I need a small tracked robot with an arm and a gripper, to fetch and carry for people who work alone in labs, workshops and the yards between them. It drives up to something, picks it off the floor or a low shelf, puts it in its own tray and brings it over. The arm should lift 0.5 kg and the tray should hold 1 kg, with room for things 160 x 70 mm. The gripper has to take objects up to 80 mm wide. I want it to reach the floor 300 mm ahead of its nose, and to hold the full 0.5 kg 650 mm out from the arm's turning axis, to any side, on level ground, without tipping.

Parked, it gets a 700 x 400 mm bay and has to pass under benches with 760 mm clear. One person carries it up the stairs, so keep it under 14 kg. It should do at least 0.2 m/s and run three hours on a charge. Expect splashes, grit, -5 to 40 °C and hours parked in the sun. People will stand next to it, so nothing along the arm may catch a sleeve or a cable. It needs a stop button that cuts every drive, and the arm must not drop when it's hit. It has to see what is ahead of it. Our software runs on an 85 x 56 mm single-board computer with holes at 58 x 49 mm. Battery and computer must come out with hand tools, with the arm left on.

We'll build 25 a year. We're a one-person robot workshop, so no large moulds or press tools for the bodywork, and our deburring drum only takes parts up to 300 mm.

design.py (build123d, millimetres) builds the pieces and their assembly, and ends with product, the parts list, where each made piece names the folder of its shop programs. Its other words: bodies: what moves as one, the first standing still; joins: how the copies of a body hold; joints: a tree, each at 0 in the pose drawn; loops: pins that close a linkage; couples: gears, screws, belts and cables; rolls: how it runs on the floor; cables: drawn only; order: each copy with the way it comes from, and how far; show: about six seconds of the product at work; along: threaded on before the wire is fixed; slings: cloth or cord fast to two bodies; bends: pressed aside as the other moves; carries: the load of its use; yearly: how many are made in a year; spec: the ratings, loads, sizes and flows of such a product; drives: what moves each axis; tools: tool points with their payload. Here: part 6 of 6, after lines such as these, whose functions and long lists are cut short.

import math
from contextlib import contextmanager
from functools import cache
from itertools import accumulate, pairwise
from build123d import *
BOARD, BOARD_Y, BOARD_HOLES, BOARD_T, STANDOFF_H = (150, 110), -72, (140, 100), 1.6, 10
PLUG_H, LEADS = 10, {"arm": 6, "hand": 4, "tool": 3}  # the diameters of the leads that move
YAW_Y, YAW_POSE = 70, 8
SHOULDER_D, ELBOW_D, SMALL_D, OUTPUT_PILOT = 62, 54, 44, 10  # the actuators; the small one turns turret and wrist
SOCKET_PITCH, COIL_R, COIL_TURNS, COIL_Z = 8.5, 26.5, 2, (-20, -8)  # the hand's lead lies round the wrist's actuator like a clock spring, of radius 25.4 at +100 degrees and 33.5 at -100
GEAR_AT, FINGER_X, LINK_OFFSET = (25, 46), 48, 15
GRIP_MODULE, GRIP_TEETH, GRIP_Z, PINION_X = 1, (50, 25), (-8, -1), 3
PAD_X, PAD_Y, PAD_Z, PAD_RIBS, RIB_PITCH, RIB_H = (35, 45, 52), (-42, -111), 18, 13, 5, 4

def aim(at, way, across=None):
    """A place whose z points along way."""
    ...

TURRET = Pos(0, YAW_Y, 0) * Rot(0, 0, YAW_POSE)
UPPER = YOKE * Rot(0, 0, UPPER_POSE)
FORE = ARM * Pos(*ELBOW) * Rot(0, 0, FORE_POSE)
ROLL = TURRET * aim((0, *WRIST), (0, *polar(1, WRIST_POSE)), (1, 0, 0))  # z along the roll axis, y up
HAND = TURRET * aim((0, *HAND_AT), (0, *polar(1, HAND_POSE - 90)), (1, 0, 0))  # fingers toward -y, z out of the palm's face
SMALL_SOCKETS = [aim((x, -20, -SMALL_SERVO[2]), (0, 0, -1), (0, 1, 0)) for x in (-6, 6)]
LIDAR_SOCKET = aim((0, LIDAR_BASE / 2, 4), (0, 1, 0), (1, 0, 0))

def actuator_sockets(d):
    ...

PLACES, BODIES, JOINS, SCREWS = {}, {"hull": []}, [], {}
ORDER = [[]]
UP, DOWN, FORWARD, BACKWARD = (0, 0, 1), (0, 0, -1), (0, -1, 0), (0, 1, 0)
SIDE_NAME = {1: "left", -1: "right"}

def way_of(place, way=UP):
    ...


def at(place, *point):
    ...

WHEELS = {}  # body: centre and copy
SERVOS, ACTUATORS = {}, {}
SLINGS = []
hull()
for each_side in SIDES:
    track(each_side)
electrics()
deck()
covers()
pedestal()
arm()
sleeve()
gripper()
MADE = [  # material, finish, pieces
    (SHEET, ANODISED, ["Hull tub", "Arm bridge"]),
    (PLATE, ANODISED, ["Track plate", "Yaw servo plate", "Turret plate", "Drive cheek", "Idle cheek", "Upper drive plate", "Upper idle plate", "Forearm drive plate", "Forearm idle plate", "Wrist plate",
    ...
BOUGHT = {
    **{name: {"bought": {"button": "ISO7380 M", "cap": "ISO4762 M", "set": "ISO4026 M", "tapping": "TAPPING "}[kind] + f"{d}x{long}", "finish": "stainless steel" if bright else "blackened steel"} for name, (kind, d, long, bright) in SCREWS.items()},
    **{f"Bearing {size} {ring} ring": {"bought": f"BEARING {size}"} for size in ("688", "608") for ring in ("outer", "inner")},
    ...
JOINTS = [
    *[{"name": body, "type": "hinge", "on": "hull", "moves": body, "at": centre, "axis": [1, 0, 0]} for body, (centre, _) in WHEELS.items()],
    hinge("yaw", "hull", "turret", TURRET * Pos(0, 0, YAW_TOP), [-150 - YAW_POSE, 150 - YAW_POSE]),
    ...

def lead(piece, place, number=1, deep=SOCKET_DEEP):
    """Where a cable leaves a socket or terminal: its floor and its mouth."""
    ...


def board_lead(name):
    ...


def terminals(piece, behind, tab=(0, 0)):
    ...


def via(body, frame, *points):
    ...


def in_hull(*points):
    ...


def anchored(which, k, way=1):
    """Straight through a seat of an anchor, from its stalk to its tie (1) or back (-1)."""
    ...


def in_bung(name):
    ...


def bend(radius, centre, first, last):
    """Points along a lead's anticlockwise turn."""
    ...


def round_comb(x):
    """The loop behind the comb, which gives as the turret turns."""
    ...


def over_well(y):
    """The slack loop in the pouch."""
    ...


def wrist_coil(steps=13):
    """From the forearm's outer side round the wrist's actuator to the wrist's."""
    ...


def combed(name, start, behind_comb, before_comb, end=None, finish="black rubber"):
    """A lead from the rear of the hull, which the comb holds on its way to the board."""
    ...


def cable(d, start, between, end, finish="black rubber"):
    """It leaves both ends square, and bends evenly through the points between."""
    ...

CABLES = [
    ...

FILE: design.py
    cable(3, lead("Lidar base", LIDAR_SOCKET), in_hull((1, -24, 198), (18, 0, 170), (44, 22, 90), (59, 40, 51)), lead("Computer", aim((44, -1, 9), (1, 0, 0)), deep=0)),
    combed("antenna", terminals("Antenna", 13), [(-76, 250, 152), (-60, 180, 118)], [(-48, 70, 96), (-38, 48, 64)], lead("Computer", Pos(-36, -2, BOARD_T), deep=0)),
    combed("yaw", lead("Small actuator case", actuator_sockets(SMALL_D)[1], 1), [(48, 152, 150), (44, 132, 112)], [(42, 25, 108), (47, -15, 84)]),
    cable(LEADS["arm"], board_lead("arm"),
          [*in_hull((20, -14, 78), (15, 40, 90)), *anchored("comb", 0), *round_comb(14), *in_hull((13, 89, 135), (7, 74, 150), (1, 66.5, 178), (0, 66.5, 215)), *in_bung("arm"),
           *via("turret", TURRET, (-9, 7, 312), *over_well(17), (15, 15, 316), (9, -10, 297), (3, -40, 318)), *anchored("turret", 0)],
          lead("Shoulder actuator case", actuator_sockets(SHOULDER_D)[0])),
    cable(LEADS["arm"], lead("Shoulder actuator case", actuator_sockets(SHOULDER_D)[1]),
          [*anchored("turret", 1, -1), *via("turret", TURRET, (-13, -56, 335), (-17, -61, 306), (-18, -54, 290), (-18, -38, 283), (-18, -22, 290), (-18, -15, 306), (-16, -15, 335), (-12, -16, 370)),  # slack for the shoulder's swing
           *via("upper arm", UPPER, (38, -22, -8), (70, -21, -6)), *anchored("upper", 0), *via("upper arm", UPPER, (158, -25, -9), (184, -37, -19), (212, -32, -19)),
           *via("forearm", FORE, (-34, -4, -11), (-27, -27, -8), (-9, -38, -8.5)), *anchored("elbow", 0, -1), *via("forearm", FORE, *[(x, y, -SOCKET_PITCH) for x, y in bend(20.5, (42, -22.5), -90, 90)])],
          lead("Elbow actuator case", actuator_sockets(ELBOW_D)[1])),
    cable(LEADS["arm"], lead("Elbow actuator case", actuator_sockets(ELBOW_D)[0]),
          [*via("forearm", FORE, (62, -11, 1), (140, -11, 4)), *anchored("forearm", 0), *via("forearm", FORE, (222, -15, 2))], lead("Small actuator case", actuator_sockets(SMALL_D)[0], 2)),
    cable(LEADS["hand"], board_lead("hand"),
          [*in_hull((32, -10, 78), (26, 40, 90)), *anchored("comb", 1), *round_comb(23), *in_hull((20, 91, 137), (13, 79, 152), (3, 74, 178), (0, 74, 215)), *in_bung("hand"),
           *via("turret", TURRET, (-9, 16, 312), *over_well(26), (21, 26, 312), (19, 4, 284), (18, -20, 306), (12, -17, 370)),
           *via("upper arm", UPPER, (38, -22, 8), (70, -21, 6)), *anchored("upper", 1), *via("upper arm", UPPER, (175, -27, 7), (211, -36, 11)),
           *via("forearm", FORE, (-33, -18, 12), (-15, -42, 13), (20, -42, 12), (70, -26, 8), (140, -15, -4)), *anchored("forearm", 1), *via("forearm", FORE, (235, -24, -14)), *wrist_coil(), *anchored("wrist", 0, -1)],
          lead("Small servo case", SMALL_SOCKETS[1], 1)),
    cable(LEADS["tool"], lead("Small servo case", SMALL_SOCKETS[0], 1),
          [*anchored("wrist", 1), *via("wrist", ROLL, (9, 20, 33), (17, 21, 29), (25, 22, 33), (29, 23, 43), (27, 26, 68), (22, 28, 110), (28, 10, 122), (25, -19, 122)), *via("flange", ROLL, (-1, -30, 122), (-24, -19, 122), (-29, 5, 122))],
          lead("Tool plug", aim((0, -3.3, -9), FORWARD), deep=0)),
    cable(LEADS["tool"], lead("Tool plug", aim((5, 0, 22), (1, 0, 0)), deep=0), [*via("flange", ROLL, (-4, 21, 150), (13, 13, 142), (20, -1, 138), (16, -16, 139)),  # slack for the hand's tilt
                                                                     *via("hand", ROLL, (6, -29, 145), (-1, -36, 157))], lead("Small servo case", SMALL_SOCKETS[0], 2)),
]
SHOW = [
    {"move": {"roll": 250}, "seconds": 1},
    {"move": {"yaw": 25, "shoulder": 110, "elbow": -28, "wrist pitch": -58, "grip": 12}, "seconds": 1.6},
    {"move": {"grip": -25}, "seconds": 0.5},
    {"move": {"yaw": -YAW_POSE, "shoulder": 45, "elbow": 4, "wrist pitch": 0, "wrist roll": 60}, "seconds": 1.6},
    {"move": {"grip": 12}, "seconds": 0.5},
    {"move": {"yaw": 0, "shoulder": 0, "elbow": 0, "wrist roll": 0, "grip": 0}, "seconds": 1},
]

product = {
    "name": "Tracked robot with arm",
    "yearly": 25,
    "pieces": {**{name: {"folder": name.lower().replace(" ", "_"), "material": material, "finish": finish} for material, finish, names in MADE for name in names}, **BOUGHT},
    "bodies": BODIES,
    "joins": JOINS,
    "joints": JOINTS,
    "loops": [{"between": [f"{side} outer link", f"{side} finger"], "at": at(HAND, s * (FINGER_X + LINK_OFFSET), 0, 0), "axis": way_of(HAND)} for s, side in SIDE_NAME.items()],
    "couples": [
        *[{"follows": body, "drive": f"{side} track", "between": [WHEELS[f"{side} track"][1], wheel], "belt": f"Track belt-{k + 1}"}
          for k, side in enumerate(SIDE_NAME.values()) for body, (_, wheel) in WHEELS.items() if body.startswith(side) and not body.endswith("track")],
        {"follows": "yaw pinion", "drive": "yaw", "ratio": -1, "between": ["Yaw pinion-1", "Yaw gear-1"]},
        {"follows": "right link", "drive": "grip", "ratio": -1, "between": ["Idle sector-1", "Drive sector-1"]},
        {"follows": "grip pinion", "drive": "grip", "ratio": -GRIP_TEETH[0] / GRIP_TEETH[1], "between": ["Grip pinion-1", "Drive sector-1"]},
    ],
    "rolls": {"along": list(FORWARD), "wheels": [[f"{side} track", WHEELS[f"{side} track"][1]] for side in SIDE_NAME.values()]},  # it rolls on the belts, which these sprockets drive
    "slings": SLINGS,
    "bends": [["Elbow strap-1", f"Forearm {side} plate-1"] for side in ("drive", "idle")],
    "drives": [  # a bus servo is rated at a third of its stall torque at most; the grip has 2:1 gears
        *[{"joint": f"{side} track", "by": [f"Track gearbox-{k + 1}", f"Track motor shaft-{k + 1}"], "rated": 3, "peak": 4, "speed": 300} for k, side in enumerate(SIDE_NAME.values())],
        {"joint": "yaw", "by": ACTUATORS["yaw"], "rated": 4.5, "peak": 10, "speed": 60, "brake": True},
        {"joint": "shoulder", "by": ACTUATORS["shoulder"], "rated": 15, "peak": 36, "speed": 45, "brake": True},
        {"joint": "elbow", "by": ACTUATORS["elbow"], "rated": 9, "peak": 20, "speed": 60, "brake": True},
        {"joint": "wrist pitch", "by": ACTUATORS["wrist"], "rated": 4.5, "peak": 10, "speed": 90, "brake": True},
        {"joint": "wrist roll", "by": SERVOS["roll"], "rated": 1, "peak": 1.5, "speed": 120},
        {"joint": "grip", "by": SERVOS["grip"], "rated": 2, "peak": 4, "speed": 36},
    ],
    "tools": [{"on": "Palm-1", "at": at(HAND, 0, sum(PAD_Y) / 2, 0), "payload_kg": 0.5}],
    "carries": [{"on": ["Tray-1"], "newtons": 10}],
    "cables": CABLES,
    "order": ORDER[0],
    "show": SHOW,
    "spec": {"grams": 10600, "volts": 22.2, "watts": 60, "run_hours": 3},
}
